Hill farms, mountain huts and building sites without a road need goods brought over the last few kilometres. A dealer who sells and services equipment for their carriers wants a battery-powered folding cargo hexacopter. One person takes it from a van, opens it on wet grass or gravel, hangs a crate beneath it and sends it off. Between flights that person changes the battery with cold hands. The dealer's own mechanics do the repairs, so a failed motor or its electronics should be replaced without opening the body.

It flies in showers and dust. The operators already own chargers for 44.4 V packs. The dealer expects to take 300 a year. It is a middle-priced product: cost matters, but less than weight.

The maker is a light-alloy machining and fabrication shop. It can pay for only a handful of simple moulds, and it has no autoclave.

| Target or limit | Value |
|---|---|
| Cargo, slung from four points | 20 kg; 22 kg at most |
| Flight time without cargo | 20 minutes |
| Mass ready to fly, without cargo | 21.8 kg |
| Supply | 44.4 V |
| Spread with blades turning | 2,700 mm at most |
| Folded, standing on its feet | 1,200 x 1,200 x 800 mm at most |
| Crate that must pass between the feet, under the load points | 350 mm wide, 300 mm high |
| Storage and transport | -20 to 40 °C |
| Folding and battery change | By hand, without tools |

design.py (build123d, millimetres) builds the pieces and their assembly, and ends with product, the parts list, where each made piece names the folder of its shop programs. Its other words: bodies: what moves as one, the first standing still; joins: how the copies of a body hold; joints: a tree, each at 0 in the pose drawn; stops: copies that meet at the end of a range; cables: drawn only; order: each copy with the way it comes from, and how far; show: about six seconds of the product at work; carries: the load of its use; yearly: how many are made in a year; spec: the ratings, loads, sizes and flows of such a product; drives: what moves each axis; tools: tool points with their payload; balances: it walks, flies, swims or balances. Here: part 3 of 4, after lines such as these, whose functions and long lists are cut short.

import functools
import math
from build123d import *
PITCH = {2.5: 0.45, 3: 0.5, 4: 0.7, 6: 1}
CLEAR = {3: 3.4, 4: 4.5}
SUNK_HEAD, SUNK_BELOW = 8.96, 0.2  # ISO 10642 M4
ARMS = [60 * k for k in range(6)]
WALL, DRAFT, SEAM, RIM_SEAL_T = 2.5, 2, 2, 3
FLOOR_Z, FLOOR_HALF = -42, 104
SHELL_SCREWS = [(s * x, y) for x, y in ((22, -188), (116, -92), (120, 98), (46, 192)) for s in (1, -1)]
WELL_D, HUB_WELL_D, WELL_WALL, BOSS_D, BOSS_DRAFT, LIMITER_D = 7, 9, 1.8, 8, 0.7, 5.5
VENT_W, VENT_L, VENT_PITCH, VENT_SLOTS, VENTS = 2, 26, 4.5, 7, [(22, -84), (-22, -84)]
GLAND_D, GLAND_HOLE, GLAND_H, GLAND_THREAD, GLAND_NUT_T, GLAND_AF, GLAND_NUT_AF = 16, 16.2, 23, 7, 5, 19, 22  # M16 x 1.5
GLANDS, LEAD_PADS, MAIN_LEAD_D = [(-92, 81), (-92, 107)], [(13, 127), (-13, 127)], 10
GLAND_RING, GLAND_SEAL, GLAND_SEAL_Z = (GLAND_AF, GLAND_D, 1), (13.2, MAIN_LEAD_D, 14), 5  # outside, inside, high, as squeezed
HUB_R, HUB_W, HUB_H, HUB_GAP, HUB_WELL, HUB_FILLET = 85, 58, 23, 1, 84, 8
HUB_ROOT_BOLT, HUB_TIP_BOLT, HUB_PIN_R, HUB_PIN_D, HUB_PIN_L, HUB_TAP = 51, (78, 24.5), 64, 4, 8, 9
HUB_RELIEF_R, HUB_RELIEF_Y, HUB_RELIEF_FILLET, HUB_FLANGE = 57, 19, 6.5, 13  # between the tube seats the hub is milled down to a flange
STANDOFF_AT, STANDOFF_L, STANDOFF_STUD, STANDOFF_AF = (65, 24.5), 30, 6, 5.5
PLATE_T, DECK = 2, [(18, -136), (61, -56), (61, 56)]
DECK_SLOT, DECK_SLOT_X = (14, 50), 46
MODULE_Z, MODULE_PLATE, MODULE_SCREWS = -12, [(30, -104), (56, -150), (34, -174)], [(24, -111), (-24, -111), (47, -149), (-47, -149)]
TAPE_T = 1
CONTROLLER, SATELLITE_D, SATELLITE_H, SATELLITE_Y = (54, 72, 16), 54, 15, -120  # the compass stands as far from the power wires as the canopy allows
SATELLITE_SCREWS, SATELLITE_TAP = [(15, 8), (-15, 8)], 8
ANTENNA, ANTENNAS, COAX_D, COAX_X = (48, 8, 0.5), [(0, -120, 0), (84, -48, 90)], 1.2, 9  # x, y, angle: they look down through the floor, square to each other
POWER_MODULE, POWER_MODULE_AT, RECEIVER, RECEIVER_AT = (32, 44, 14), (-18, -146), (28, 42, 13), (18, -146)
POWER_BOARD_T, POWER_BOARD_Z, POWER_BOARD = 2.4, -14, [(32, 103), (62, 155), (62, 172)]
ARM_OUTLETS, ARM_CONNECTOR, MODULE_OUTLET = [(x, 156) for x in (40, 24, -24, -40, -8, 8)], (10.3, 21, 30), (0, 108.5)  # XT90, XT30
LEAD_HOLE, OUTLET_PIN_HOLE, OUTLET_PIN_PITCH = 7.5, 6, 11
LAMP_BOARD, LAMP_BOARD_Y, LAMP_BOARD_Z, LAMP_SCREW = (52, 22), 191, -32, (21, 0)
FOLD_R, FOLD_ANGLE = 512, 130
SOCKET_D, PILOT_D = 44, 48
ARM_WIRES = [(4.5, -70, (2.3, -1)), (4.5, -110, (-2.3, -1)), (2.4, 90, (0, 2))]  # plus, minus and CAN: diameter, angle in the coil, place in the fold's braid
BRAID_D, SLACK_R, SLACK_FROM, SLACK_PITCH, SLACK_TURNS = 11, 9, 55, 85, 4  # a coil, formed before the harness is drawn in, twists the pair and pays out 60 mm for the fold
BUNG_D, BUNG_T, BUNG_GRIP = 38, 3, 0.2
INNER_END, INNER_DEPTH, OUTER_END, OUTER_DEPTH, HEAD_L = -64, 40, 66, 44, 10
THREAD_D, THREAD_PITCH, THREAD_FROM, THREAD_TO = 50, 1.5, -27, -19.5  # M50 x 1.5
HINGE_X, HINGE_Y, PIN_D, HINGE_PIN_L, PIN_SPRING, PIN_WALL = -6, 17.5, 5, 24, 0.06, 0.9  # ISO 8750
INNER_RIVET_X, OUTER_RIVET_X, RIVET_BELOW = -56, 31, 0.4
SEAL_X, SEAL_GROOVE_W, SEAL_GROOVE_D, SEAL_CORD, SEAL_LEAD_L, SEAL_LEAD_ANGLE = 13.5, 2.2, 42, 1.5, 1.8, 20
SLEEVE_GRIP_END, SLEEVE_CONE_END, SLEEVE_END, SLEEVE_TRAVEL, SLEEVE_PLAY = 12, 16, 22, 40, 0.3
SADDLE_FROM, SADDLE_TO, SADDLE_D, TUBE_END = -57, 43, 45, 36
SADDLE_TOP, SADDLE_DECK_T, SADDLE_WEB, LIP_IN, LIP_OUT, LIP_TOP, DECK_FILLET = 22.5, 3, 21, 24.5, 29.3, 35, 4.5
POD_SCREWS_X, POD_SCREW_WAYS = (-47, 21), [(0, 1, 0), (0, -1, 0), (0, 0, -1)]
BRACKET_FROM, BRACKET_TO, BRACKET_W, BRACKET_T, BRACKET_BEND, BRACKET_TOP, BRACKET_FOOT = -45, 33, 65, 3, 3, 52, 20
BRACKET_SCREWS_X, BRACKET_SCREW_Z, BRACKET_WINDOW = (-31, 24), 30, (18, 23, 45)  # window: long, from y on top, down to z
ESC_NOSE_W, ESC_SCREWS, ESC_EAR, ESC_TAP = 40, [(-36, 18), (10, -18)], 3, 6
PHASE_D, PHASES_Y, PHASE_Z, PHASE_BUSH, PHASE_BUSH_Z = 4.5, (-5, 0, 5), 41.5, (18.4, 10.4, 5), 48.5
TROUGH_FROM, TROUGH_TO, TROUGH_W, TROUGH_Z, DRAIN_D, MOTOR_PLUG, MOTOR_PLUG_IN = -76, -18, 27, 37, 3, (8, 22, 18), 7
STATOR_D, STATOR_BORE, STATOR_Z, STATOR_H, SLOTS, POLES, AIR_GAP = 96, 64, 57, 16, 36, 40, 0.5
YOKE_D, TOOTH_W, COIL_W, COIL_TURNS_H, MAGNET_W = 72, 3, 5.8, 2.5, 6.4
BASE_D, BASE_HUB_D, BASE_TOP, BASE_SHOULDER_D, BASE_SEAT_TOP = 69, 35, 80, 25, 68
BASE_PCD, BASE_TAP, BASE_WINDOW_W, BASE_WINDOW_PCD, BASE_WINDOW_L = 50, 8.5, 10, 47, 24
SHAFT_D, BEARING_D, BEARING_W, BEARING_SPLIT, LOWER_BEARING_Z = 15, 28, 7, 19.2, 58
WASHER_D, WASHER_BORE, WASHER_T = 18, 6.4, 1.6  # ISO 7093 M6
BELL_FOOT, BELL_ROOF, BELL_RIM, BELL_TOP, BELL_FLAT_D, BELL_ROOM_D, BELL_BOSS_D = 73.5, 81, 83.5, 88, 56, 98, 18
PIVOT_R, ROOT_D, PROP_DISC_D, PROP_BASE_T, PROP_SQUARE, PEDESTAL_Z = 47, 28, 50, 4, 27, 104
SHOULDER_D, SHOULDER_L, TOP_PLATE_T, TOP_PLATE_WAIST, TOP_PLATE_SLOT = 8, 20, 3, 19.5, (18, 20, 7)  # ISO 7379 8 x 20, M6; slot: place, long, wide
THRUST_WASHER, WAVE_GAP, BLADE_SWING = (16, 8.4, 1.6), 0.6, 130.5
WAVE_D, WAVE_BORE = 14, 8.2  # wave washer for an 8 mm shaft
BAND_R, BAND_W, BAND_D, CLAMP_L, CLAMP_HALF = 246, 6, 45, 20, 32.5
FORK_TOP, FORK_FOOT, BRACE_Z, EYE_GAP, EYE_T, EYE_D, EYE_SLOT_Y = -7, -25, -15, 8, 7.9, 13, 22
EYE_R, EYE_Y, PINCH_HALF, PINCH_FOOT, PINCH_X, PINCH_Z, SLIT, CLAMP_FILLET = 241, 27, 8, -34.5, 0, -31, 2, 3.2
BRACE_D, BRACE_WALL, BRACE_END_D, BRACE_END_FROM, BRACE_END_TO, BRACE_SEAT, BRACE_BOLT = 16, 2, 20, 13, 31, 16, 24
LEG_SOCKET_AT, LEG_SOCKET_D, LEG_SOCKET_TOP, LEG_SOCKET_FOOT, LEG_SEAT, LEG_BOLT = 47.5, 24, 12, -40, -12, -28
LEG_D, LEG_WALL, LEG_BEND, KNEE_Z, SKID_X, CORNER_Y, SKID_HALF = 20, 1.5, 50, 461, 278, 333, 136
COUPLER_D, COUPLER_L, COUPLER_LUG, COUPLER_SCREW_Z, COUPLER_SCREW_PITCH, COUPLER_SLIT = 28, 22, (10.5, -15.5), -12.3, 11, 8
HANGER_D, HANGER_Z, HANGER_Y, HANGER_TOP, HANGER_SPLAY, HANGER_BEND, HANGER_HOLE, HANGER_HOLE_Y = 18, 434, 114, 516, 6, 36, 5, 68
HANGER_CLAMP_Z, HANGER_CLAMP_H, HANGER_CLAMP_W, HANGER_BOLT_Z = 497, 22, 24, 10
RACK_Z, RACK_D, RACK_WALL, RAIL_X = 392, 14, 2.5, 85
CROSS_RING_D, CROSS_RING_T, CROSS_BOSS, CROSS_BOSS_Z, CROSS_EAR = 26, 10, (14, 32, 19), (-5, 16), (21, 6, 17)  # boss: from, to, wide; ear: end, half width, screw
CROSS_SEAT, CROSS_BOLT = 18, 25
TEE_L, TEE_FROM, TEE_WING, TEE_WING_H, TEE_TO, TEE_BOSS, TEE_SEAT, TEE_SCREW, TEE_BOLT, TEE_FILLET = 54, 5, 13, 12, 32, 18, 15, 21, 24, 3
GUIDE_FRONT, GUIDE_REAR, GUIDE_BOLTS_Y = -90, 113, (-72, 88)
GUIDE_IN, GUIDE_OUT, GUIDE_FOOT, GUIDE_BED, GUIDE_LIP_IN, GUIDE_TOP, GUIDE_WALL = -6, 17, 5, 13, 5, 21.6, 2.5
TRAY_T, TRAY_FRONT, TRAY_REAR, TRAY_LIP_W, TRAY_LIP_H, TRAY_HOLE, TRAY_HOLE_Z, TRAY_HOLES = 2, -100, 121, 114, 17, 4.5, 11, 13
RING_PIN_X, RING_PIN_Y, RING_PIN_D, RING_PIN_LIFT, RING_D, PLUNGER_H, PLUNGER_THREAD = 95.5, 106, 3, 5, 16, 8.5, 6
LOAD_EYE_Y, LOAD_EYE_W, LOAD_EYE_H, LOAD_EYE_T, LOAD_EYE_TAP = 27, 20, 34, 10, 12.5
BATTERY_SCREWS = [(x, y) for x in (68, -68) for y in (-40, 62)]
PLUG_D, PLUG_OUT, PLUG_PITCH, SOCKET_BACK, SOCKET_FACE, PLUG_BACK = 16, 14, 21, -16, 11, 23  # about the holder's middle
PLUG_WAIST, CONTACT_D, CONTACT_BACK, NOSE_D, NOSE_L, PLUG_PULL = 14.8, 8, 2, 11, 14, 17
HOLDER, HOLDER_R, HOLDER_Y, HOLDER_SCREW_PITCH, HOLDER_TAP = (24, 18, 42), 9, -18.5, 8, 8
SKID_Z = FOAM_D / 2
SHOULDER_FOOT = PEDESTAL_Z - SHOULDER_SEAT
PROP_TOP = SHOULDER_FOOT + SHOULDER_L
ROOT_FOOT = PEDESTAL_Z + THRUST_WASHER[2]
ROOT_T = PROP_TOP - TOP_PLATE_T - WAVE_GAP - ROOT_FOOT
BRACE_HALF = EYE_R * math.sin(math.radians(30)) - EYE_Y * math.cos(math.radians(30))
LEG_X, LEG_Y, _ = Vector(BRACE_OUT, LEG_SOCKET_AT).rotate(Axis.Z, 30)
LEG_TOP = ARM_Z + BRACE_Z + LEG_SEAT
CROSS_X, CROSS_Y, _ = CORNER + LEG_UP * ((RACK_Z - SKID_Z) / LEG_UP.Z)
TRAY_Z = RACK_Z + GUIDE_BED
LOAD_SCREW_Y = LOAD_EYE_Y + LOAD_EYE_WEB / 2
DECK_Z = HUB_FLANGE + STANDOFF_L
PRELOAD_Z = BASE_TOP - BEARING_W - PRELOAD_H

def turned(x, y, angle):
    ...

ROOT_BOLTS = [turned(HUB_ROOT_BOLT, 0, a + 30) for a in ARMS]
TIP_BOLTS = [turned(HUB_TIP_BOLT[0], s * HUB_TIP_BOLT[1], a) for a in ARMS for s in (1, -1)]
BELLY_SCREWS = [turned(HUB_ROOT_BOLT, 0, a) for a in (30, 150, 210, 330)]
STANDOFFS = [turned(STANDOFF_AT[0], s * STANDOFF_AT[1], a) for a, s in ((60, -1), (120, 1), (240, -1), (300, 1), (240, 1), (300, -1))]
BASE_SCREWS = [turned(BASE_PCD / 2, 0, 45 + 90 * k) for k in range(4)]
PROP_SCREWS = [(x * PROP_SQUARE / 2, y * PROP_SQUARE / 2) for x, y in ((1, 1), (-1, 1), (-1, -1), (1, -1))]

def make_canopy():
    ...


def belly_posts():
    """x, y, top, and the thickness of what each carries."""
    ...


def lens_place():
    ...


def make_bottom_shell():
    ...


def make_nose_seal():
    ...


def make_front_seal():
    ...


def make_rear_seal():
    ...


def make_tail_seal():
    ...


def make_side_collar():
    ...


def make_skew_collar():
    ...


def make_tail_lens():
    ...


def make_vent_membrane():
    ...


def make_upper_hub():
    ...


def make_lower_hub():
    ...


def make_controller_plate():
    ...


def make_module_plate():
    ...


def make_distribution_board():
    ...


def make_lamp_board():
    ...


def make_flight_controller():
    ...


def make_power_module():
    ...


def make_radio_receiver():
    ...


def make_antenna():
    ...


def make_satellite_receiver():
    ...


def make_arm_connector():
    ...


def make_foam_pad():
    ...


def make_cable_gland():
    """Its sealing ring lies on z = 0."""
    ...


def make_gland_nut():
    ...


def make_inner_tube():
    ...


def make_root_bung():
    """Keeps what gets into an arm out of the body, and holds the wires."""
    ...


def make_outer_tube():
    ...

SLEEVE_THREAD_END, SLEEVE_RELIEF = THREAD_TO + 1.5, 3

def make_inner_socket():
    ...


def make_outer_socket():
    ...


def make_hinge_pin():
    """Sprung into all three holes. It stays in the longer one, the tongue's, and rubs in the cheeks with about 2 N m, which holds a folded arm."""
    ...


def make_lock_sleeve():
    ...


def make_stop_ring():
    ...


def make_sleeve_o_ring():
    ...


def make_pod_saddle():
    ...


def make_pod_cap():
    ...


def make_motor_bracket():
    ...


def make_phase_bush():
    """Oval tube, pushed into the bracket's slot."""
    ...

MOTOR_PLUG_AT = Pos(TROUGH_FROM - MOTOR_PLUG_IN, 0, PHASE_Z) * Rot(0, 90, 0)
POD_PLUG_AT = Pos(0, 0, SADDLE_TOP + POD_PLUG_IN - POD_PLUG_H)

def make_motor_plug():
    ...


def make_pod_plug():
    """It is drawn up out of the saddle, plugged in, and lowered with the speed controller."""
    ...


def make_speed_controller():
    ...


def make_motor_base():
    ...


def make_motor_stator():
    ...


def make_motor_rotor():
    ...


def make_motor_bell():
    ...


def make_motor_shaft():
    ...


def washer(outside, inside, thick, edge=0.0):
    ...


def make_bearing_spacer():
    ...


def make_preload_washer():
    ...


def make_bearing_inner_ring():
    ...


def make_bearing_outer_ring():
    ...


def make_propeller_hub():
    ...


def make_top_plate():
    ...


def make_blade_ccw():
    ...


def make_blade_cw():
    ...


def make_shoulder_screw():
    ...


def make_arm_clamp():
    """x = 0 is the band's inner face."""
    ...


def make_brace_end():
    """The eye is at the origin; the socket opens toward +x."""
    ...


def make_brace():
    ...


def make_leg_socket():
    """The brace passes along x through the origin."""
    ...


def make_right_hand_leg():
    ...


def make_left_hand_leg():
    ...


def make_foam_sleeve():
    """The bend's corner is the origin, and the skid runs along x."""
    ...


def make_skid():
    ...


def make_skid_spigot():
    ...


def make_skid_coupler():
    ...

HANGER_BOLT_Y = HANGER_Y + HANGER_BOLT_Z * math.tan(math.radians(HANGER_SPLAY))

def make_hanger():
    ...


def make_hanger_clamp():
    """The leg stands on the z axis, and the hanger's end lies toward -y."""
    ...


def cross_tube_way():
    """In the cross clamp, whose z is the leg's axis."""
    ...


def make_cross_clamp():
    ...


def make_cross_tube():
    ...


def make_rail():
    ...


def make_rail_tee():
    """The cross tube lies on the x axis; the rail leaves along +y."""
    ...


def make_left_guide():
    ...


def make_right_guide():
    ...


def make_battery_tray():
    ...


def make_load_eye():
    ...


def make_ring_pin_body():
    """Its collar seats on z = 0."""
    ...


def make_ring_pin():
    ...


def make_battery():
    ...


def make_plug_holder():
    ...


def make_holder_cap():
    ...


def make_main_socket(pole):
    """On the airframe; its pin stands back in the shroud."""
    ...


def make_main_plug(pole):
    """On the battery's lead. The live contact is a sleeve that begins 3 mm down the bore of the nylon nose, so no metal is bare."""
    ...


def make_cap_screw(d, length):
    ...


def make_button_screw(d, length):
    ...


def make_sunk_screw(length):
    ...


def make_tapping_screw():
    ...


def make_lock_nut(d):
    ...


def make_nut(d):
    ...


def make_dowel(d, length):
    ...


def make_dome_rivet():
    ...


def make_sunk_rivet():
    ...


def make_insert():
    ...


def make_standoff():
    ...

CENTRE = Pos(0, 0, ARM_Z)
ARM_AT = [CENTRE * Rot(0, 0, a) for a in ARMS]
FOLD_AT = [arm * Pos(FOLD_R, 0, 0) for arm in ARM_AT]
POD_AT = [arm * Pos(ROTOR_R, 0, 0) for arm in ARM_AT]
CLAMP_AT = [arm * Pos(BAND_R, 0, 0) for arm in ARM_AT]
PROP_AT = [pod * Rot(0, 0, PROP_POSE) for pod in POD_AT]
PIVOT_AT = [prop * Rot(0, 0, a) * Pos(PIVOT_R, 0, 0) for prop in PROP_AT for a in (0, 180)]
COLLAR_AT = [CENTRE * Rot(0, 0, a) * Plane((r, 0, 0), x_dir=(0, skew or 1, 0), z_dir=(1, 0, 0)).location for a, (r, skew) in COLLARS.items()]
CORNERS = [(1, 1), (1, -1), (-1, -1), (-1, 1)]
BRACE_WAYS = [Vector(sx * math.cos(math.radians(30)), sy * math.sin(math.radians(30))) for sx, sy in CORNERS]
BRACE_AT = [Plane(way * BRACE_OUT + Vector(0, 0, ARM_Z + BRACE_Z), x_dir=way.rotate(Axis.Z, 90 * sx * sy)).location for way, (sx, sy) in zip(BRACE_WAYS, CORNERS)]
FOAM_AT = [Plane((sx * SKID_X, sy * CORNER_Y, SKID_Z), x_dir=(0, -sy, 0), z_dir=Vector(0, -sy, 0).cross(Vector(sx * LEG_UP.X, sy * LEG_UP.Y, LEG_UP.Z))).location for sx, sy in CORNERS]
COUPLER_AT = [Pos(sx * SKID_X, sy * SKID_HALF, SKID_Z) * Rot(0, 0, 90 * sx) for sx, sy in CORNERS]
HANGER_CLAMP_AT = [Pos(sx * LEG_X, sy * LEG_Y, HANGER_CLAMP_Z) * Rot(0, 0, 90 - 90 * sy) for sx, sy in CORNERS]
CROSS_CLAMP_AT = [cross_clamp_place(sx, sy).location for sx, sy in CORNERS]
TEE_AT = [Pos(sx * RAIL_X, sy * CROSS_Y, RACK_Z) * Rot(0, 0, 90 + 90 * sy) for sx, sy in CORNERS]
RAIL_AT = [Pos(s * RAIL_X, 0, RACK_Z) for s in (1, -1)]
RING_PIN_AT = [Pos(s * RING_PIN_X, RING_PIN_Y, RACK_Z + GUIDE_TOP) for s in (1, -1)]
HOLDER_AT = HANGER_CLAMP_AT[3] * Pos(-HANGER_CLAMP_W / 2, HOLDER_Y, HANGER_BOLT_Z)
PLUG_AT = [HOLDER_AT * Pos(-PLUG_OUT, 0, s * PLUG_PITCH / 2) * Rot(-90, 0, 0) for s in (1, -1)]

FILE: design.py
PAD_AT = [CENTRE * Pos(x, y, z + PLATE_T) for x, y, z in ((0, 0, DECK_Z), (*POWER_MODULE_AT, MODULE_Z), (*RECEIVER_AT, MODULE_Z))]
SATELLITE_AT = CENTRE * Pos(0, SATELLITE_Y, DECK_Z + PLATE_T)
ANTENNA_AT = [CENTRE * Pos(x, y, FLOOR_Z + WALL) * Rot(0, 0, a) for x, y, a in ANTENNAS]
BEARINGS_AT = [Pos(0, 0, LOWER_BEARING_Z), Pos(0, 0, BASE_TOP - BEARING_W)]
X, Y, Z = Vector(1, 0, 0), Vector(0, 1, 0), Vector(0, 0, 1)


def facing(at, way):
    return Plane(at, z_dir=way).location


def each(piece, places, within=(Location(),)):
    return [place * spot * piece for place in places for spot in within]


# Cross bolts: where, the middle of what they pass through, their axis, their grip
BRACE_BOLTS = BRACE_AT, [(Vector(s * (BRACE_HALF - BRACE_BOLT), 0, 0), Y, BRACE_END_D) for s in (1, -1)]
LEG_BOLTS = BRACE_AT, [(Vector(LEG_SOCKET_AT, 0, z), Y, LEG_SOCKET_D) for z in (0, LEG_BOLT)]
HANGER_BOLTS = HANGER_CLAMP_AT, [(Vector(0, y, HANGER_BOLT_Z), X, HANGER_CLAMP_W) for y in (0, HANGER_BOLT_Y - LEG_Y)]
CROSS_BOLTS = CROSS_CLAMP_AT, [(cross_tube_way() * CROSS_BOLT, Y, CROSS_BOSS[2])]
RAIL_BOLTS = TEE_AT, [(Vector(0, TEE_BOLT, 0), X, TEE_BOSS)]


def bolted(piece, bolts, side):
    return each(piece, bolts[0], [facing(middle + way * (side * grip / 2), way * side) for middle, way, grip in bolts[1]])


if __name__ == "__main__":
    assembly = Compound(children=[
        CENTRE * make_lower_hub(),  # Lower hub-1
        CENTRE * make_upper_hub(),  # Upper hub-1
        *each(make_cap_screw(4, 30), [CENTRE], [Pos(x, y, HUB_H) for x, y in ROOT_BOLTS]),  # Hub screw
        *each(make_cap_screw(4, 20), [CENTRE], [Pos(x, y, HUB_FLANGE) for x, y in TIP_BOLTS]),  # Hub flange screw
        *each(make_dowel(HUB_PIN_D, HUB_PIN_L), ARM_AT, [Pos(HUB_PIN_R, 0, -HUB_H)]),  # Hub dowel
        CENTRE * make_canopy(),  # Canopy-1
        CENTRE * make_bottom_shell(),  # Bottom shell-1
        *each(make_insert(), [CENTRE], [facing((x, y, 0), -Z) for x, y in SHELL_SCREWS]),  # Canopy insert
        *each(make_cap_screw(3, 8), [CENTRE], [facing((x, y, -WALL), -Z) for x, y in SHELL_SCREWS]),  # Canopy screw
        *each(make_button_screw(4, 10), [CENTRE], [facing((x, y, -HUB_H - WALL), -Z) for x, y in BELLY_SCREWS]),  # Belly screw
        *each(washer(LIMITER_D, CLEAR[4], WALL), [CENTRE], [Pos(x, y, -HUB_H - WALL) for x, y in BELLY_SCREWS]),  # Belly sleeve
        CENTRE * make_nose_seal(),  # Nose seal-1
        *each(make_front_seal(), [CENTRE, CENTRE * Rot(0, 180, 0)]),  # Front seal
        *each(make_rear_seal(), [CENTRE, CENTRE * Rot(0, 180, 0)]),  # Rear seal
        CENTRE * make_tail_seal(),  # Tail seal-1
        *each(make_side_collar(), COLLAR_AT[::3]),  # Side collar
        *each(make_skew_collar(), COLLAR_AT[1:3] + COLLAR_AT[4:]),  # Skew collar
        CENTRE * lens_place() * make_tail_lens(),  # Tail lens-1
        *each(make_vent_membrane(), [CENTRE], [Pos(x, y, FLOOR_Z + WALL) for x, y in VENTS]),  # Vent membrane
        *each(make_cable_gland(), [CENTRE], [Pos(x, y, FLOOR_Z + WALL) for x, y in GLANDS]),  # Cable gland
        *each(washer(*GLAND_RING), [CENTRE], [Pos(x, y, FLOOR_Z + WALL) for x, y in GLANDS]),  # Gland ring
        *each(washer(*GLAND_SEAL), [CENTRE], [Pos(x, y, FLOOR_Z + WALL + GLAND_SEAL_Z) for x, y in GLANDS]),  # Gland seal

        *each(make_gland_nut(), [CENTRE], [Pos(x, y, FLOOR_Z) for x, y in GLANDS]),  # Gland nut
        *each(make_standoff(), [CENTRE], [Pos(x, y, HUB_FLANGE) for x, y in STANDOFFS]),  # Standoff
        CENTRE * Pos(0, 0, DECK_Z) * make_controller_plate(),  # Controller plate-1
        *each(make_cap_screw(3, 8), [CENTRE], [Pos(x, y, DECK_Z + PLATE_T) for x, y in STANDOFFS]),  # Plate screw
        CENTRE * Pos(0, 0, MODULE_Z) * make_module_plate(),  # Module plate-1
        CENTRE * Pos(0, 0, POWER_BOARD_Z) * make_distribution_board(),  # Distribution board-1
        *each(make_arm_connector(), [CENTRE], [Pos(x, y, POWER_BOARD_Z + POWER_BOARD_T) for x, y in ARM_OUTLETS]),  # Arm connector
        CENTRE * Pos(0, LAMP_BOARD_Y, LAMP_BOARD_Z) * make_lamp_board(),  # Lamp board-1
        *each(make_tapping_screw(), [CENTRE], [Pos(x, y, z + t) for x, y, z, t in belly_posts()]),  # Board screw
        *each(make_foam_pad(), PAD_AT),  # Foam pad
        PAD_AT[0] * Pos(0, 0, TAPE_T) * make_flight_controller(),  # Flight controller-1
        SATELLITE_AT * make_satellite_receiver(),  # Satellite receiver-1
        *each(make_cap_screw(3, 8), [SATELLITE_AT], [facing((x, y, -PLATE_T), -Z) for x, y in SATELLITE_SCREWS]),  # Compass screw
        PAD_AT[1] * Pos(0, 0, TAPE_T) * make_power_module(),  # Power module-1
        PAD_AT[2] * Pos(0, 0, TAPE_T) * make_radio_receiver(),  # Radio receiver-1
        *each(make_antenna(), ANTENNA_AT),  # Antenna
        *each(make_inner_tube(), FOLD_AT),  # Inner tube
        *each(make_root_bung(), ARM_AT, [Plane.YZ.offset(HUB_WELL / 2).location]),  # Root bung
        *each(make_inner_socket(), FOLD_AT),  # Inner socket
        *each(make_outer_socket(), FOLD_AT),  # Outer socket
        *each(make_lock_sleeve(), FOLD_AT),  # Lock sleeve
        *each(make_stop_ring(), FOLD_AT),  # Stop ring
        *each(make_sleeve_o_ring(), FOLD_AT, [facing((SEAL_X, 0, 0), X)]),  # Sleeve O-ring
        *each(make_hinge_pin(), FOLD_AT, [Pos(HINGE_X, HINGE_Y, -HINGE_PIN_L / 2)]),  # Hinge pin
        *each(make_dome_rivet(), FOLD_AT, [facing((INNER_RIVET_X, s * SOCKET_D / 2, 0), Y * s) for s in (1, -1)]),  # Dome rivet
        *each(make_sunk_rivet(), FOLD_AT, [facing((OUTER_RIVET_X, 0, s * (SOCKET_D / 2 - RIVET_BELOW)), Z * s) for s in (1, -1)]),  # Sunk rivet
        *each(make_outer_tube(), POD_AT),  # Outer tube
        *each(make_pod_saddle(), POD_AT),  # Pod saddle
        *each(make_cap_screw(2.5, 5), POD_AT, [facing(X * x + Vector(way) * (SADDLE_D / 2), way) for x in POD_SCREWS_X for way in POD_SCREW_WAYS]),  # Saddle screw
        *each(make_pod_cap(), POD_AT, [Pos(SADDLE_TO, 0, 0)]),  # Pod cap
        *each(make_speed_controller(), POD_AT),  # Speed controller
        *each(make_pod_plug(), POD_AT, [POD_PLUG_AT]),  # Pod plug
        *each(make_motor_plug(), POD_AT, [MOTOR_PLUG_AT]),  # Motor plug
        *each(make_cap_screw(3, 8), POD_AT, [Pos(x, y, SADDLE_TOP + ESC_EAR) for x, y in ESC_SCREWS]),  # Controller screw
        *each(make_motor_bracket(), POD_AT),  # Motor bracket
        *each(make_phase_bush(), POD_AT, [Pos(-BASE_WINDOW_PCD / 2, 0, PHASE_BUSH_Z)]),  # Phase bush
        *each(make_cap_screw(4, 8), POD_AT, [facing((x, s * BRACKET_W / 2, BRACKET_SCREW_Z), Y * s) for s in (1, -1) for x in BRACKET_SCREWS_X]),  # Bracket screw
        *each(make_motor_base(), POD_AT),  # Motor base
        *each(make_button_screw(4, 10), POD_AT, [facing((x, y, BRACKET_TOP - BRACKET_T), -Z) for x, y in BASE_SCREWS]),  # Base screw
        *each(make_motor_stator(), POD_AT),  # Motor stator
        *each(make_bearing_outer_ring(), POD_AT, BEARINGS_AT),  # Bearing outer ring
        *each(make_bearing_inner_ring(), POD_AT, BEARINGS_AT),  # Bearing inner ring
        *each(make_bearing_spacer(), POD_AT, [Pos(0, 0, LOWER_BEARING_Z + BEARING_W)]),  # Bearing spacer
        *each(make_preload_washer(), POD_AT, [Pos(0, 0, PRELOAD_Z)]),  # Preload washer
        *each(make_motor_rotor(), POD_AT),  # Motor rotor
        *each(make_motor_bell(), PROP_AT),  # Motor bell
        *each(make_motor_shaft(), POD_AT),  # Motor shaft
        *each(washer(WASHER_D, WASHER_BORE, WASHER_T), POD_AT, [Pos(0, 0, LOWER_BEARING_Z - WASHER_T)]),  # Shaft washer
        *each(make_button_screw(6, 12), POD_AT, [facing((0, 0, LOWER_BEARING_Z - WASHER_T), -Z)]),  # Shaft screw
        *each(make_propeller_hub(), PROP_AT),  # Propeller hub
        *each(make_cap_screw(4, 10), PROP_AT, [Pos(x, y, BELL_TOP + PROP_BASE_T) for x, y in PROP_SCREWS]),  # Bell screw
        *each(washer(*THRUST_WASHER), PIVOT_AT, [Pos(0, 0, PEDESTAL_Z)]),  # Thrust washer
        *each(make_blade_ccw(), [p for k, p in enumerate(PIVOT_AT) if k % 4 < 2], [Pos(0, 0, ROOT_FOOT + ROOT_T / 2)]),  # Blade CCW
        *each(make_blade_cw(), [p for k, p in enumerate(PIVOT_AT) if k % 4 > 1], [Pos(0, 0, ROOT_FOOT + ROOT_T / 2)]),  # Blade CW
        *each(washer(WAVE_D, WAVE_BORE, WAVE_GAP), PIVOT_AT, [Pos(0, 0, ROOT_FOOT + ROOT_T)]),  # Wave spring
        *each(make_top_plate(), PROP_AT, [Pos(0, 0, PROP_TOP - TOP_PLATE_T)]),  # Top plate
        *each(make_shoulder_screw(), PIVOT_AT, [Pos(0, 0, SHOULDER_FOOT)]),  # Shoulder screw
        *each(make_arm_clamp(), CLAMP_AT),  # Arm clamp
        *each(make_cap_screw(3, 16), CLAMP_AT, [facing((PINCH_X, PINCH_HALF, PINCH_Z), Y)]),  # Arm clamp screw
        *each(make_cap_screw(4, 18), CLAMP_AT, [Pos(EYE_R - BAND_R, s * EYE_Y, FORK_TOP) for s in (1, -1)]),  # Eye screw
        *each(make_brace(), BRACE_AT),  # Brace
        *each(make_brace_end(), BRACE_AT, [Rot(0, 0, a) * Pos(-BRACE_HALF, 0, 0) for a in (180, 0)]),  # Brace end
        *bolted(make_cap_screw(3, 25), BRACE_BOLTS, 1),  # Brace bolt
        *bolted(make_lock_nut(3), BRACE_BOLTS, -1),  # Brace nut
        *each(make_leg_socket(), BRACE_AT, [Pos(LEG_SOCKET_AT, 0, 0)]),  # Leg socket
        *bolted(make_cap_screw(3, 30), LEG_BOLTS, 1),  # Leg bolt
        *bolted(make_lock_nut(3), LEG_BOLTS, -1),  # Leg nut
        *each(make_right_hand_leg(), [Rot(0, 0, 0), Rot(0, 0, 180)], [Pos(LEG_X, LEG_Y, LEG_TOP)]),  # Right hand leg
        *each(make_left_hand_leg(), [Rot(0, 0, 0), Rot(0, 0, 180)], [Pos(LEG_X, -LEG_Y, LEG_TOP)]),  # Left hand leg
        *each(make_foam_sleeve(), FOAM_AT),  # Foam sleeve
        *each(make_skid(), [Pos(s * SKID_X, 0, SKID_Z) * Rot(0, 0, 90) for s in (1, -1)]),  # Skid
        *each(make_skid_spigot(), COUPLER_AT),  # Skid spigot
        *each(make_skid_coupler(), COUPLER_AT),  # Skid coupler
        *each(make_cap_screw(3, 20), COUPLER_AT, [facing((s * COUPLER_SCREW_PITCH / 2, COUPLER_LUG[0], COUPLER_SCREW_Z), Y) for s in (1, -1)]),  # Coupler screw
        *each(make_hanger(), [Pos(s * LEG_X, 0, HANGER_Z) for s in (1, -1)]),  # Hanger
        *each(make_hanger_clamp(), HANGER_CLAMP_AT),  # Hanger clamp
        *bolted(make_cap_screw(3, 30), HANGER_BOLTS, 1),  # Hanger bolt
        *bolted(make_lock_nut(3), HANGER_BOLTS, -1),  # Hanger nut
        *each(make_cross_clamp(), CROSS_CLAMP_AT),  # Cross clamp
        *each(make_cap_screw(3, 12), CROSS_CLAMP_AT, [facing((-CROSS_EAR[2], CROSS_EAR[1], CROSS_BOSS_Z[0] + CROSS_RING_T / 2), Y)]),  # Cross clamp screw
        *bolted(make_cap_screw(3, 25), CROSS_BOLTS, 1),  # Cross bolt
        *bolted(make_lock_nut(3), CROSS_BOLTS, -1),  # Cross nut
        *each(make_cross_tube(), [Rot(0, 0, 0), Rot(0, 0, 180)], [Pos(0, CROSS_Y, RACK_Z)]),  # Cross tube
        *each(make_rail_tee(), TEE_AT),  # Rail tee
        *each(make_button_screw(4, 20), TEE_AT, [facing((s * TEE_SCREW, -RACK_D / 2, 0), -Y) for s in (1, -1)]),  # Tee screw
        *bolted(make_button_screw(4, 25), RAIL_BOLTS, 1),  # Rail bolt
        *bolted(make_lock_nut(4), RAIL_BOLTS, -1),  # Rail nut
        *each(make_rail(), RAIL_AT, [Rot(0, 0, 90)]),  # Rail
        RAIL_AT[0] * make_left_guide(),  # Left guide-1
        RAIL_AT[1] * make_right_guide(),  # Right guide-1
        *each(make_sunk_screw(25), RAIL_AT, [Pos(0, y, GUIDE_BED - SUNK_BELOW) for y in GUIDE_BOLTS_Y]),  # Guide bolt
        *each(make_nut(4), RAIL_AT, [facing((0, y, -RACK_D / 2), -Z) for y in GUIDE_BOLTS_Y]),  # Guide nut
        *each(make_load_eye(), RAIL_AT, [Rot(0, 0, a) * Pos(0, LOAD_EYE_Y, 0) for a in (0, 180)]),  # Load eye
        *each(make_sunk_screw(30), RAIL_AT, [Pos(0, s * LOAD_SCREW_Y, GUIDE_BED - SUNK_BELOW) for s in (1, -1)]),  # Load eye screw
        *each(make_ring_pin_body(), RING_PIN_AT),  # Ring pin body
        *each(make_ring_pin(), RING_PIN_AT),  # Ring pin
        Pos(0, 0, TRAY_Z) * make_battery_tray(),  # Battery tray-1
        Pos(0, 0, TRAY_Z + TRAY_T) * make_battery(),  # Battery-1
        *each(make_button_screw(4, 10), [facing((x, y, TRAY_Z), -Z) for x, y in BATTERY_SCREWS]),  # Tray screw
        HOLDER_AT * make_plug_holder(),  # Plug holder-1
        HOLDER_AT * make_holder_cap(),  # Holder cap-1
        *each(make_cap_screw(3, 30), [HOLDER_AT], [facing((-HOLDER[0], s * HOLDER_SCREW_PITCH / 2, 0), -X) for s in (1, -1)]),  # Holder screw
        PLUG_AT[0] * make_main_socket("plus"),  # Main socket plus-1
        PLUG_AT[1] * make_main_socket("minus"),  # Main socket minus-1
        PLUG_AT[0] * make_main_plug("plus"),  # Main plug plus-1
        PLUG_AT[1] * make_main_plug("minus"),  # Main plug minus-1
    ])


# Pieces

ANODISED, BLACK_PLASTIC = "#2c2c2e anodised", "#2e2e30 plastic"
BAR, PROFILE, SHEET = "aluminium 6061-T6", "aluminium 6063-T6", "aluminium 5052-H32"
GLAND = "black nylon cable gland M16 x 1.5 with locknut, for a 10 mm lead and a 2.5 mm wall, IP68"
MOTOR = "frameless brushless outrunner motor 9616, 36 slots, 40 poles, 140 KV, 44.4 V, sensorless"  # wound for the 680 mm propellers
MAIN_PAIR = "touch-proof single-pole connector pair, 8 mm lamella contact, 200 A lasting, 400 A for a minute"


def made(material, finish, *names):
    return {name: {"folder": name.lower().replace(" ", "_"), "material": material, "finish": finish} for name in names}


def standard(size, *names, finish="blackened steel"):
    return {name: {"bought": size, "material": "stainless steel 304", "finish": finish} for name in names}


def unit(what, material, finish, grams, *threads):
    return {"bought": what, "material": material, "finish": finish, "grams": grams, **({"threads": list(threads)} if threads else {})}


def thread(male, d, start, end):
    return {"male": male, "d": d, "pitch": PITCH.get(d, THREAD_PITCH), "from": list(start), "to": list(end)}


PIECES = {
    **made(BAR, ANODISED, "Lower hub", "Upper hub", "Lock sleeve", "Stop ring", "Motor base", "Motor bell", "Propeller hub", "Top plate", "Arm clamp", "Brace",
           "Brace end", "Leg socket", "Right hand leg", "Left hand leg", "Skid", "Skid spigot", "Hanger", "Hanger clamp", "Cross clamp", "Cross tube", "Rail", "Load eye"),
    **made("aluminium 7075-T6", ANODISED, "Inner socket", "Outer socket"),
    **made(BAR, "aluminium", "Bearing spacer"),
    **made(PROFILE, ANODISED, "Pod saddle", "Skid coupler", "Rail tee"),
    **made(PROFILE, "#58585a anodised", "Left guide", "Right guide"),
    **made(SHEET, ANODISED, "Controller plate", "Module plate", "Motor bracket", "Battery tray"),
    **made("ASA", BLACK_PLASTIC, "Canopy", "Bottom shell", "Pod cap"),
    **made("PA6-GF30", BLACK_PLASTIC, "Blade CCW", "Blade CW"),
    **made("foam", "#2e2e30 rubber", "Nose seal", "Front seal", "Rear seal", "Tail seal"),  # closed-cell EPDM, drawn unsqueezed
    **made("silicone", "black rubber", "Root bung"),
    **made("rubber EPDM", "black rubber", "Side collar", "Skew collar"),
    **made("FR4", "green plastic", "Distribution board", "Lamp board"),
    **made("PC", "#f0f0f0 plastic", "Tail lens"),
    **made("acetal (POM)", BLACK_PLASTIC, "Plug holder", "Holder cap"),
    **made("stainless steel 303", "stainless steel", "Motor shaft"),
    **standard("ISO4762 M2.5x5 with thread lock", "Saddle screw"),
    **standard("ISO4762 M3x8 with nylon patch", "Canopy screw", "Compass screw"),
    **standard("ISO4762 M3x8 with thread lock", "Plate screw", "Controller screw"),
    **standard("ISO4762 M3x12 with thread lock", "Cross clamp screw"),
    **standard("ISO4762 M3x16 with thread lock", "Arm clamp screw"),
    **standard("ISO4762 M3x20 with thread lock", "Coupler screw"),
    **standard("ISO4762 M3x25", "Brace bolt", "Cross bolt"),
    **standard("ISO4762 M3x30", "Leg bolt", "Hanger bolt"),
    **standard("ISO4762 M3x30 with nylon patch", "Holder screw"),
    **standard("ISO4762 M4x8 with thread lock", "Bracket screw"),
    **standard("ISO4762 M4x10 with thread lock", "Bell screw", finish="stainless steel"),
    **standard("ISO4762 M4x18 with thread lock", "Eye screw"),
    **standard("ISO4762 M4x20 with thread lock", "Hub flange screw"),
    **standard("ISO4762 M4x30 with thread lock", "Hub screw"),
    **standard("ISO7380 M4x10 with nylon patch", "Belly screw", "Tray screw"),
    **standard("ISO7380 M4x10 with thread lock", "Base screw"),
    **standard("ISO7380 M4x20 with thread lock", "Tee screw", finish="stainless steel"),
    **standard("ISO7380 M4x25", "Rail bolt", finish="stainless steel"),
    **standard("ISO7380 M6x12 with thread lock", "Shaft screw"),
    **standard("ISO10642 M4x25 with thread lock", "Guide bolt"),
    **standard("ISO10642 M4x30 with thread lock", "Load eye screw"),
    **standard("TAPPING 3x8", "Board screw"),
    **standard("ISO10511 M3", "Brace nut", "Leg nut", "Hanger nut", "Cross nut"),
    **standard("ISO10511 M4", "Rail nut"),
    **standard("ISO4032 M4", "Guide nut"),
    **standard("ISO2338 4x8", "Hub dowel", finish="stainless steel"),
    "Hinge pin": unit("coiled spring pin 5 x 24, ISO 8750, 5.25 to 5.5 across when free", "stainless spring steel 301", "stainless steel", 2.3),
    "Dome rivet": unit("stainless blind rivet 3.2 x 8, dome, ISO 15983, grip 3 to 5", "stainless steel 304", "blackened steel", 0.7) | {"set": True},  # both kinds are set in the joint's wet epoxy
    "Sunk rivet": unit("stainless blind rivet 3.2 x 8, countersunk, ISO 15984, grip 3 to 5", "stainless steel 304", "blackened steel", 0.6) | {"set": True},
    "Canopy insert": {"bought": "INSERT M3x6"},
    "Sleeve O-ring": {"bought": "ORING 41x1.5", "material": "rubber EPDM"},  # its friction keeps the sleeve from creeping loose
    "Bearing inner ring": {"bought": "BEARING 6902"},
    "Bearing outer ring": {"bought": "BEARING 6902"},
    "Belly sleeve": unit("compression limiter sleeve M4, 5.5 x 4.5 x 2.5", "stainless steel 304", "stainless steel", 0.2),
    "Shaft washer": unit("large washer ISO7093 M6, 18 x 1.6", "stainless steel 304", "stainless steel", 2.8),
    "Wave spring": unit("wave spring washer 8 x 14 x 0.15, for 8 mm shaft, free height 1.08, 25 N at 0.6", "stainless spring steel 301", "blackened steel", 0.12),  # drawn as a ring of its fitted height
    "Preload washer": unit("wave spring washer for a 28 mm bearing, 27.6 x 23 x 0.3, free height 3, 40 N at 1.4", "spring steel", "blackened steel", 0.4) | {"flexible": True},
    "Thrust washer": unit("ptfe washer M8, 8.4 x 16 x 1.6", "PTFE", "black plastic", 0.5),
    "Shoulder screw": unit("shoulder screw 8 x 20, M6, ISO 7379, with thread lock", "stainless steel 304", "blackened steel", 15, thread(True, 6, (0, 0, -2.6), (0, 0, -11))),
    "Standoff": unit("male-female hexagon standoff M3 x 30 + 6", "stainless steel 304", "stainless steel", 6, thread(True, 3, (0, 0, 0), (0, 0, -STANDOFF_STUD)), thread(False, 3, (0, 0, STANDOFF_L), (0, 0, STANDOFF_L - 8))),
    "Inner tube": unit("roll-wrapped carbon fibre tube 40 x 37, cut to 446 and drilled", "carbon fibre", "#3c3c3f plastic", 125),
    "Outer tube": unit("roll-wrapped carbon fibre tube 40 x 37, cut to 352 and drilled", "carbon fibre", "#3c3c3f plastic", 98),
    "Motor stator": unit(MOTOR, "electrical steel", "copper", 440),
    "Motor rotor": unit(MOTOR, "steel", "#3a3a3c paint", 290),
    "Speed controller": unit("potted brushless speed controller (ESC), 12S 44.4 V 120 A, CAN with current telemetry, supply current limit set to 60 A", "aluminium", ANODISED, 290),
    "Flight controller": unit("flight controller with IMU and barometer, 5 V 3 W", "aluminium", "dark grey paint", 90),
    "Satellite receiver": unit("GNSS receiver with compass, 5 V", "ABS", "black plastic", 45, *[thread(False, 3, (x, y, 0), (x, y, SATELLITE_TAP)) for x, y in SATELLITE_SCREWS]),
    "Power module": unit("power module, 12S to 5 V 3 A, with fuse and voltage monitor", "aluminium", "dark grey paint", 40),
    "Radio receiver": unit("2.4 GHz radio control and telemetry receiver with two antenna sockets, 5 V", "ABS", "black plastic", 20),
    "Antenna": unit("self-adhesive 2.4 GHz foil antenna 48 x 8 with coaxial lead", "PET", "black plastic", 1),
    "Arm connector": unit("XT90 board socket with its plug, 90 A", "PA6", "#f0b410 plastic", 14),
    "Pod plug": unit("XT90 plug with two signal pins, 90 A", "PA6", "black plastic", 8),
    "Motor plug": unit("sealed three-pole motor plug, 60 A lasting, 120 A peak", "PA6", "black plastic", 6),
    **{f"Main {half} plus": unit(f"{MAIN_PAIR}, anti-spark, red, two keys", "PA6", "#d0202a plastic", 14) for half in ("socket", "plug")},
    **{f"Main {half} minus": unit(f"{MAIN_PAIR}, black, three keys", "PA6", "black plastic", 14) for half in ("socket", "plug")},
    "Battery": unit("lithium battery pack 12S 44.4 V 22 Ah 25 C in a hard case with M4 inserts, with BMS protection, fuse and thermistor", "PC-ABS", "#242426 plastic", 5800, *[thread(False, 4, (x, y, 0), (x, y, 9)) for x, y in BATTERY_SCREWS]),
    "Ring pin body": unit("ring-pull index plunger M6, pin 3, travel 5, with rest position", "stainless steel 304", "blackened steel", 2.5, thread(True, 6, (0, 0, 0), (0, 0, -PLUNGER_THREAD))),
    "Ring pin": unit("ring-pull index plunger M6, pin 3, travel 5, with rest position", "stainless steel 304", "stainless steel", 1.7),
    "Foam sleeve": unit("EPDM foam tube 40 x 18, 225 long", "foam", "#303032 plastic", 34),
    "Foam pad": unit("double-sided foam tape 25 x 38 x 1", "foam", "grey plastic", 0.4),
    "Vent membrane": unit("self-adhesive vent membrane 36 x 33", "fabric", "black plastic", 0.2),
    "Cable gland": unit(GLAND, "PA6", "black plastic", 5.5, thread(True, GLAND_D, (0, 0, 0), (0, 0, -GLAND_THREAD))),
    **{name: unit(GLAND, "rubber EPDM", "black rubber", 0.5) for name in ("Gland ring", "Gland seal")},
    "Gland nut": unit(GLAND, "PA6", "black plastic", 1.3, thread(False, GLAND_D, (0, 0, 0), (0, 0, -GLAND_NUT_T))),
    "Phase bush": unit("silicone tube 16 x 14, cut to 5", "silicone", "black rubber", 0.3),
}
PIECES["Inner socket"]["threads"] = [thread(True, THREAD_D, (THREAD_FROM, 0, 0), (THREAD_TO, 0, 0))]
PIECES["Lock sleeve"]["threads"] = [thread(False, THREAD_D, (THREAD_FROM, 0, 0), (SLEEVE_THREAD_END, 0, 0))]


def one(name, k):
    return f"{name}-{k + 1}"


def some(name, k, count):
    """The copies that belong to arm, corner or side k."""
    return [one(name, k * count + i) for i in range(count)]


def point(place, *at):
    return [round(v, 4) for v in (place * Pos(*at)).position]


def way(place, along):
    return [round(v, 6) for v in (place * Pos(along)).position - place.position]


def blades(k):
    """Neighbouring rotors turn opposite ways, so that their torques cancel."""
    return some("Blade CW" if k % 2 else "Blade CCW", k // 2, 2)


COLLAR_NAMES = ["Side collar-1", "Skew collar-1", "Skew collar-2", "Side collar-2", "Skew collar-3", "Skew collar-4"]
LEGS = ["Right hand leg-1", "Left hand leg-1", "Right hand leg-2", "Left hand leg-2"]
GUIDES = ["Left guide-1", "Right guide-1"]
SEALS = ["Nose seal-1", "Front seal-1", "Front seal-2", "Rear seal-1", "Rear seal-2", "Tail seal-1"]
PLUGS = ["plus", "minus"]
AVIONICS = ["Flight controller-1", "Power module-1", "Radio receiver-1"]

# Bodies, joins and joints

SLEEVE_TURNS = (THREAD_TO - THREAD_FROM) / THREAD_PITCH  # a union nut: it screws off the inner socket, then slides back along the outer one
BODIES = {"frame": [], "battery": ["Battery tray-1", "Battery-1", *some("Tray screw", 0, 4)], "ring pin 1": ["Ring pin-1"], "ring pin 2": ["Ring pin-2"],
          **{f"plug {pole}": [f"Main plug {pole}-1"] for pole in PLUGS}}
JOINS = [*[[name, "Canopy-1", "press"] for name in some("Canopy insert", 0, 8)],  # knurled, and set with heat
         *[[name, "Bottom shell-1", "glue"] for name in ("Tail lens-1", *some("Vent membrane", 0, 2), *some("Antenna", 0, 2), *SEALS)],
         *[[one("Foam pad", k), other, "glue"] for k, name in enumerate(AVIONICS) for other in (name, "Module plate-1" if k else "Controller plate-1")]]
JOINTS = [*[{"name": f"ring pin {k + 1}", "type": "slide", "on": "frame", "moves": f"ring pin {k + 1}", "at": point(at, 0, 0, 0), "axis": [0, 0, 1], "range": [0, RING_PIN_LIFT]} for k, at in enumerate(RING_PIN_AT)],
          *[{"name": f"plug {pole}", "type": "slide", "on": "frame", "moves": f"plug {pole}", "at": point(at, 0, 0, SOCKET_FACE), "axis": [0, 1, 0], "range": [0, PLUG_PULL], "comes_out": True}
            for pole, at in zip(PLUGS, PLUG_AT)],  # once pulled, the plugs hang on the battery's leads and leave with it
          {"name": "battery drawer", "type": "slide", "on": "frame", "moves": "battery", "at": [0, 0, TRAY_Z], "axis": [0, 1, 0], "range": [0, GUIDE_REAR - TRAY_FRONT], "comes_out": True,
           "after": {"ring pin 1": RING_PIN_LIFT, "ring pin 2": RING_PIN_LIFT, "plug plus": PLUG_PULL, "plug minus": PLUG_PULL}}]
STOPS = [{"joint": "battery drawer", "at": 0, "between": ["Battery tray-1", GUIDES[0]]},
         *[{"joint": f"plug {pole}", "at": 0, "between": [f"Main plug {pole}-1", f"Main socket {pole}-1"]} for pole in PLUGS]]
DRIVES = []

for k, (fold, pod) in enumerate(zip(FOLD_AT, POD_AT)):
    arm, sleeve, rotor = (f"{name} {k + 1}" for name in ("arm", "sleeve", "rotor"))
    BODIES[arm] = [*[one(name, k) for name in ("Outer socket", "Hinge pin", "Stop ring", "Sleeve O-ring", "Outer tube", "Pod saddle", "Pod cap", "Speed controller", "Pod plug", "Motor plug",
                                               "Motor bracket", "Phase bush", "Motor base", "Preload washer", "Motor stator")],
                   *[copy for name in ("Sunk rivet", "Controller screw", "Bearing outer ring") for copy in some(name, k, 2)],
                   *some("Saddle screw", k, 6), *some("Bracket screw", k, 4), *some("Base screw", k, 4)]
    BODIES[sleeve] = [one("Lock sleeve", k)]
    BODIES[rotor] = [*[one(name, k) for name in ("Motor rotor", "Motor bell", "Motor shaft", "Bearing spacer", "Shaft washer", "Shaft screw", "Propeller hub", "Top plate")], *some("Bell screw", k, 4),
                     *[copy for name in ("Bearing inner ring", "Thrust washer", "Wave spring", "Shoulder screw") for copy in some(name, k, 2)]]
    JOINS += [[one(a, k), one(b, k), how] for a, b, how in (
        ("Inner socket", "Inner tube", "glue"), ("Outer socket", "Outer tube", "glue"), ("Stop ring", "Outer socket", "glue"), ("Hinge pin", "Outer socket", "press"), ("Pod saddle", "Outer tube", "glue"),
        ("Pod cap", "Pod saddle", "glue"), ("Pod plug", "Speed controller", "press"), ("Motor plug", "Speed controller", "press"),
        ("Motor stator", "Motor base", "glue"), ("Motor rotor", "Motor bell", "press"), ("Motor shaft", "Motor bell", "press"), ("Arm clamp", "Inner tube", "clamp"))]
    JOINS += [[one("Hub dowel", k), "Lower hub-1", "press"], [one("Arm connector", k), "Distribution board-1", "solder"], [COLLAR_NAMES[k], one("Inner tube", k), "press"],
              [one("Root bung", k), one("Inner tube", k), "press"], [one("Phase bush", k), one("Motor bracket", k), "press"],
              [one("Bearing outer ring", 2 * k), one("Motor base", k), "press"]]  # this race and the magnet ring also have retaining compound
    JOINTS += [{"name": f"fold {k + 1}", "type": "hinge", "on": "frame", "moves": arm, "at": point(fold, HINGE_X, HINGE_Y, 0), "axis": [0, 0, 1], "range": [0, FOLD_ANGLE],
                "after": {f"{sleeve}.slide": SLEEVE_TRAVEL}, "holds_by": [one("Hinge pin", k), one("Inner socket", k)]},
               {"name": sleeve, "type": "turn-slide", "on": arm, "moves": sleeve, "at": point(fold, 0, 0, 0), "axis": way(fold, X), "range": [0, SLEEVE_TRAVEL]},  # a screw for its first five turns
               {"name": rotor, "type": "hinge", "on": arm, "moves": rotor, "at": point(pod, 0, 0, STATOR_Z + STATOR_H / 2), "axis": [0, 0, 1]}]
    STOPS += [{"joint": f"fold {k + 1}", "at": at, "between": [one("Outer socket", k), one("Inner socket", k)]} for at in (0, FOLD_ANGLE)]
    STOPS += [{"joint": f"{sleeve}.slide", "at": at, "between": [one("Lock sleeve", k), one(name, k)]} for at, name in ((0, "Outer socket"), (SLEEVE_TRAVEL, "Stop ring"))]
    DRIVES += [{"joint": rotor, "by": [one("Motor stator", k), one("Motor rotor", k)], "rated": 4, "peak": 8, "speed": 5300 * 6}]  # 140 rpm/V at 44.4 V less 6.4 V lost; the peak is for spinning up
    for i, copy in enumerate(blades(k), 2 * k):
        BODIES[f"blade {i + 1}"] = [copy]
        JOINTS += [{"name": f"blade {i + 1}", "type": "hinge", "on": rotor, "moves": f"blade {i + 1}", "at": point(PIVOT_AT[i], 0, 0, ROOT_FOOT + ROOT_T / 2), "axis": [0, 0, 1],
                    "range": [-BLADE_SWING, BLADE_SWING], "holds_by": [one("Wave spring", i), copy]}]
for k, name in enumerate(LEGS):
    JOINS += [[one("Cross clamp", k), name, "clamp"], [one("Skid coupler", k), name, "clamp"], [one("Skid coupler", k), one("Skid", k // 2), "clamp"],
              [one("Skid spigot", k), one("Skid", k // 2), "glue"], [one("Foam sleeve", k), name, "press"]]


# Order of assembly

def put(copies, place, along, travel, **more):
    return {"put": [copies] if isinstance(copies, str) else copies, "from": way(place, along), "travel": travel, **more}


def group(name, first, *steps):
    return {"group": name, "steps": [{"put": [first]}, *steps]}


def bolt_up(name, numbers, place, along):
    return [put([one(f"{name} bolt", k) for k in numbers], place, along, 35), put([one(f"{name} nut", k) for k in numbers], place, -along, 10)]


def arm_steps(k):
    at, its = ARM_AT[k], lambda name: one(name, k)
    races = [[one("Bearing outer ring", i), one("Bearing inner ring", i)] for i in (2 * k, 2 * k + 1)]
    return [
        group(f"bell {k + 1}", its("Motor bell"), put(its("Motor shaft"), at, Z, 40), put(its("Motor rotor"), at, -Z, 30)),
        group(f"motor {k + 1}", its("Motor base"), put(races[0], at, -Z, 20), put(its("Bearing spacer"), at, Z, 20), put(its("Preload washer"), at, Z, 15), put(races[1], at, Z, 15),
              put(its("Motor stator"), at, Z, 30), put(f"@bell {k + 1}", at, Z, 40), put(its("Shaft washer"), at, -Z, 15), put(its("Shaft screw"), at, -Z, 25), put(its("Motor bracket"), at, -Z, 20),
              put(some("Base screw", k, 4), at, -Z, 45), put(its("Phase bush"), at, -Z, 40)),
        group(f"controller {k + 1}", its("Speed controller"), put(its("Pod plug"), at, -Z, 15)),
        group(f"whole arm {k + 1}", its("Outer socket"), put(its("Sleeve O-ring"), at, X, 60), put(its("Inner socket"), at, -X, 20), put(its("Hinge pin"), at, Z, 45),
              put(its("Lock sleeve"), at, X, 100), put(its("Stop ring"), at, X, 10), put(its("Inner tube"), at, -X, 50), put(its("Outer tube"), at, X, 50),
              *[put(copy, at, along * s, 15) for name, along in (("Dome rivet", Y), ("Sunk rivet", Z)) for copy, s in zip(some(name, k, 2), (1, -1))],
              put(its("Arm clamp"), at, -X, 220), put(its("Arm clamp screw"), at, Y, 45), put(COLLAR_NAMES[k], at, -X, 170),
              put(its("Pod saddle"), at, X, 100), *[put(some("Saddle screw", k, 6)[i::3], at, Vector(along), 15) for i, along in enumerate(POD_SCREW_WAYS)],
              put(f"@controller {k + 1}", at, Z, 30), put(some("Controller screw", k, 2), at, Z, 40), put(its("Root bung"), at, -X, 15), put(f"@motor {k + 1}", at, Z, 40),
              put(some("Bracket screw", k, 4)[:2], at, Y, 35), put(some("Bracket screw", k, 4)[2:], at, -Y, 35),
              {"put": [its("Motor plug")], "path": [way(at, X * (MOTOR_PLUG_IN + 1)), way(at, Z * 20)]}, put(its("Pod cap"), at, X, 25))]


def brace_steps(k):
    at = BRACE_AT[k]
    return [group(f"brace {k + 1}", one("Brace", k), put(one("Leg socket", k), at, X, 55), *bolt_up("Leg", [2 * k], at, Y),
                  put(one("Brace end", 2 * k), at, X, 20), put(one("Brace end", 2 * k + 1), at, -X, 20), *bolt_up("Brace", [2 * k, 2 * k + 1], at, Y)),
            put(f"@brace {k + 1}", CENTRE, BRACE_WAYS[k], 60)]


def side_steps(side):
    ends = (2 * side, 2 * side + 1)
    return [
        *[group(f"leg {k + 1}", LEGS[k], {"put": [one("Cross clamp", k)], "along": LEGS[k]}, {"put": [one("Foam sleeve", k)], "along": LEGS[k]}) for k in ends],
        group(f"hanger {side + 1}", one("Hanger", side), *[step for k in ends for step in (
            put(one("Hanger clamp", k), HANGER_CLAMP_AT[k], Z.rotate(Axis.X, -HANGER_SPLAY), 30), *bolt_up("Hanger", [2 * k + 1], HANGER_CLAMP_AT[k], X))]),
        group(f"side frame {side + 1}", one("Skid", side),
              *[put(copy, CENTRE, Y * CORNERS[k][1], 50) for k in ends for copy in (one("Skid spigot", k), one("Skid coupler", k), f"@leg {k + 1}")],
              put(f"@hanger {side + 1}", CENTRE, Z, 150), *[step for k in ends for step in (
                  *bolt_up("Hanger", [2 * k], HANGER_CLAMP_AT[k], X), put(some("Coupler screw", k, 2), COUPLER_AT[k], Y, 30))])]


def rack_steps():
    ends = [(0, (0, 3)), (1, (1, 2))]
    return [
        *[group(f"rack end {end + 1}", one("Cross tube", end), *[step for k in tees for step in (put(one("Rail tee", k), TEE_AT[k], Y, 15), put(some("Tee screw", k, 2), TEE_AT[k], -Y, 25))]) for end, tees in ends],
        group("undercarriage", "@rack end 1", put(some("Rail", 0, 2), CENTRE, -Y, 25), put("@rack end 2", CENTRE, -Y, 25), *[step for k in range(4) for step in bolt_up("Rail", [k], TEE_AT[k], X)],
              put(GUIDES, CENTRE, Z, 20), *bolt_up("Guide", range(4), CENTRE, Z), put(some("Load eye", 0, 4), CENTRE, -Z, 15), put(some("Load eye screw", 0, 4), CENTRE, Z, 45),
              *[put([one("Ring pin body", k), one("Ring pin", k)], CENTRE, Z, 15) for k in range(2)],
              put("@side frame 1", CENTRE, X, 40), put("@side frame 2", CENTRE, -X, 40), *[step for k in range(4) for step in bolt_up("Cross", [k], CROSS_CLAMP_AT[k], Y)],
              *[put(one("Cross clamp screw", k), CROSS_CLAMP_AT[k], Y, 25) for k in range(4)],  # by now the bolted rack has set the clamps' height and angle on the splayed legs
              *[put(copies, CENTRE, -X, 35) for copies in ("Plug holder-1", [f"Main socket {pole}-1" for pole in PLUGS], "Holder cap-1", some("Holder screw", 0, 2))])]


def propeller_steps(k):
    return [group(f"propeller {k + 1}", one("Propeller hub", k), *[put(copies, CENTRE, Z, 35) for copies in (
        some("Thrust washer", k, 2), blades(k), some("Wave spring", k, 2), one("Top plate", k), some("Shoulder screw", k, 2))]),
        put(f"@propeller {k + 1}", CENTRE, Z, 15), put(some("Bell screw", k, 4), CENTRE, Z, 45)]


ORDER = [
    *[step for k in range(6) for step in arm_steps(k)], *side_steps(0), *side_steps(1), *rack_steps(),
    group("power board", "Distribution board-1", put(some("Arm connector", 0, 6), CENTRE, Z, 10)),
    group("belly", "Bottom shell-1", *[put([one(name, k) for name in ("Cable gland", "Gland ring", "Gland seal")], CENTRE, Z, 55) for k in range(2)],
          put(some("Gland nut", 0, 2), CENTRE, -Z, 10), put("Tail lens-1", CENTRE, Y, 10), *[put(copies, CENTRE, Z, 55) for copies in (
        some("Vent membrane", 0, 2), some("Antenna", 0, 2), "@power board", ["Lamp board-1", "Module plate-1"], some("Board screw", 0, 10), ["Foam pad-2", "Foam pad-3"], AVIONICS[1:], SEALS)]),
    group("lid", "Canopy-1", put(some("Canopy insert", 0, 8), CENTRE, -Z, 10)),
    group("deck", "Controller plate-1", put("Satellite receiver-1", CENTRE, Z, 10), put(some("Compass screw", 0, 2), CENTRE, -Z, 15)),
    {"put": ["Lower hub-1"]}, put(some("Hub dowel", 0, 6), CENTRE, -Z, 10), *[put(f"@whole arm {k + 1}", CENTRE, Z, 60) for k in range(6)],
    put("Upper hub-1", CENTRE, Z, 40), put(some("Hub screw", 0, 6) + some("Hub flange screw", 0, 12), CENTRE, Z, 40),
    put("@belly", CENTRE, -Z, 70), put(some("Belly sleeve", 0, 4), CENTRE, -Z, 35), put(some("Belly screw", 0, 4), CENTRE, -Z, 35),
    *[put(copies, CENTRE, Z, 30) for copies in (some("Standoff", 0, 6), "@deck", some("Plate screw", 0, 6), "Foam pad-1", AVIONICS[0])],
    *[step for k in range(4) for step in brace_steps(k)], put(some("Eye screw", 0, 12), CENTRE, Z, 50),
    put("@undercarriage", CENTRE, -Z, 45), *[step for k in range(4) for step in bolt_up("Leg", [2 * k + 1], BRACE_AT[k], Y)],
    put("@lid", CENTRE, Z, 90), put(some("Canopy screw", 0, 8), CENTRE, -Z, 55),
    *[step for k in range(6) for step in propeller_steps(k)],
    group("drawer", "Battery tray-1", put("Battery-1", CENTRE, Z, 25), put(some("Tray screw", 0, 4), CENTRE, -Z, 15)),
    put("@drawer", CENTRE, Y, 330, aside={name: [0, 0, RING_PIN_LIFT] for name in some("Ring pin", 0, 2)}),
    put([f"Main plug {pole}-1" for pole in PLUGS], CENTRE, Y, PLUG_PULL),
]


# Harness

def lead(d, finish, *runs):
    """Each run: a body, its place, then pairs of a point and a direction."""
    return {"d": d, "finish": finish, "through": [[body, point(place, *at), way(place, Vector(along).normalized())] for body, place, *stops in runs for at, along in stops]}


def through_fold(k, y, z):
    return [(f"arm {k + 1}", FOLD_AT[k], ((OUTER_END, y, z), -X), ((OUTER_END - OUTER_DEPTH, y, z), -X)), ("frame", FOLD_AT[k], ((INNER_END + INNER_DEPTH, y, z), -X), ((INNER_END, y, z), -X))]


def along_arm(k, pin, angle, place):
    """From the pod plug through outer tube, fold, coil of slack and bung to the hub's well."""
    twist = 2 * math.pi * SLACK_R / SLACK_PITCH
    coil = [((SLACK_FROM + SLACK_PITCH * i / 4, *turned(SLACK_R, 0, angle + 90 * i)), (-1, *turned(0, -twist, angle + 90 * i))) for i in range(4 * SLACK_TURNS - 1, 0, -1)]
    y, z = pin * OUTLET_PIN_PITCH / 2, POD_PLUG_AT.position.Z
    return [(f"arm {k + 1}", POD_AT[k], ((0, y, z), -Z), ((-WIRE_BEND, y, z - WIRE_BEND), -X)), *through_fold(k, *place),
            ("frame", ARM_AT[k], *coil, *[((r, *turned(SLACK_R, 0, angle)), -X) for r in (HUB_WELL / 2 + 2 * BUNG_T, HUB_WELL / 2)])]


LEAD_OVER, LEAD_BEND, WIRE_BEND, COIL_END_Z = 29, 31, 14, STATOR_Z + STATOR_H + COIL_TURNS_H + 1
RED, BLACK, WHITE = "#c0281e plastic", "black rubber", "white plastic"
CABLES = []
for k, (at, pod) in enumerate(zip(ARM_AT, POD_AT)):
    arm, (x, y), side = f"arm {k + 1}", ARM_OUTLETS[k], 1 if k in (0, 1, 5) else -1
    top = POWER_BOARD_Z + POWER_BOARD_T + ARM_CONNECTOR[2]
    row = (0, 12, 12, 0, -12, -12)[k]
    for s, colour, (d, *route) in zip((1, -1), (RED, BLACK), ARM_WIRES):
        rise, pin = turned(26, s * d / 2, ARMS[k]), y - s * OUTLET_PIN_PITCH / 2
        level, beside = (38, s * d / 2) if k > 3 else (32, -s * d / 2)
        lane = turned(26, 0, ARMS[k])[0] + beside
        CABLES += [lead(d, colour, *along_arm(k, s, *route), ("frame", CENTRE, ((*rise, 9), Z), ((lane, rise[1] + 23, level), Y), ((lane, 60, level), Y),
                                                              ((x + beside, 112, level + 7), Y), ((x + beside, pin - 22, level + 7), Y), ((x, pin, top), -Z)))]
    CABLES += [lead(ARM_WIRES[2][0], WHITE, *along_arm(k, 0, *ARM_WIRES[2][1:]), ("frame", at, ((33, 0, 19), Z)),
                    ("frame", CENTRE, ((side * (DECK_SLOT_X - 4), 1.6 * row, DECK_Z), Z), ((side * (CONTROLLER[0] / 2 - 3), row, DECK_Z + PLATE_T + TAPE_T + CONTROLLER[2] / 2), X * -side)))]
    CABLES += [lead(BRAID_D, BLACK, *through_fold(k, 0, 0))]
    window, plug = 1 - BASE_WINDOW_PCD / 2, TROUGH_FROM - MOTOR_PLUG_IN + MOTOR_PLUG[2]
    CABLES += [lead(PHASE_D, BLACK, (arm, pod, ((plug, 1.3 * y, PHASE_Z), X), ((window - WIRE_BEND, y, PHASE_Z), X), ((window, y, PHASE_Z + WIRE_BEND), Z),
                                     ((window, y, COIL_END_Z - WIRE_BEND), Z), ((window - WIRE_BEND, y, COIL_END_Z), -X), ((-(YOKE_D + STATOR_D) / 4, y, COIL_END_Z), -X))) for y in PHASES_Y]
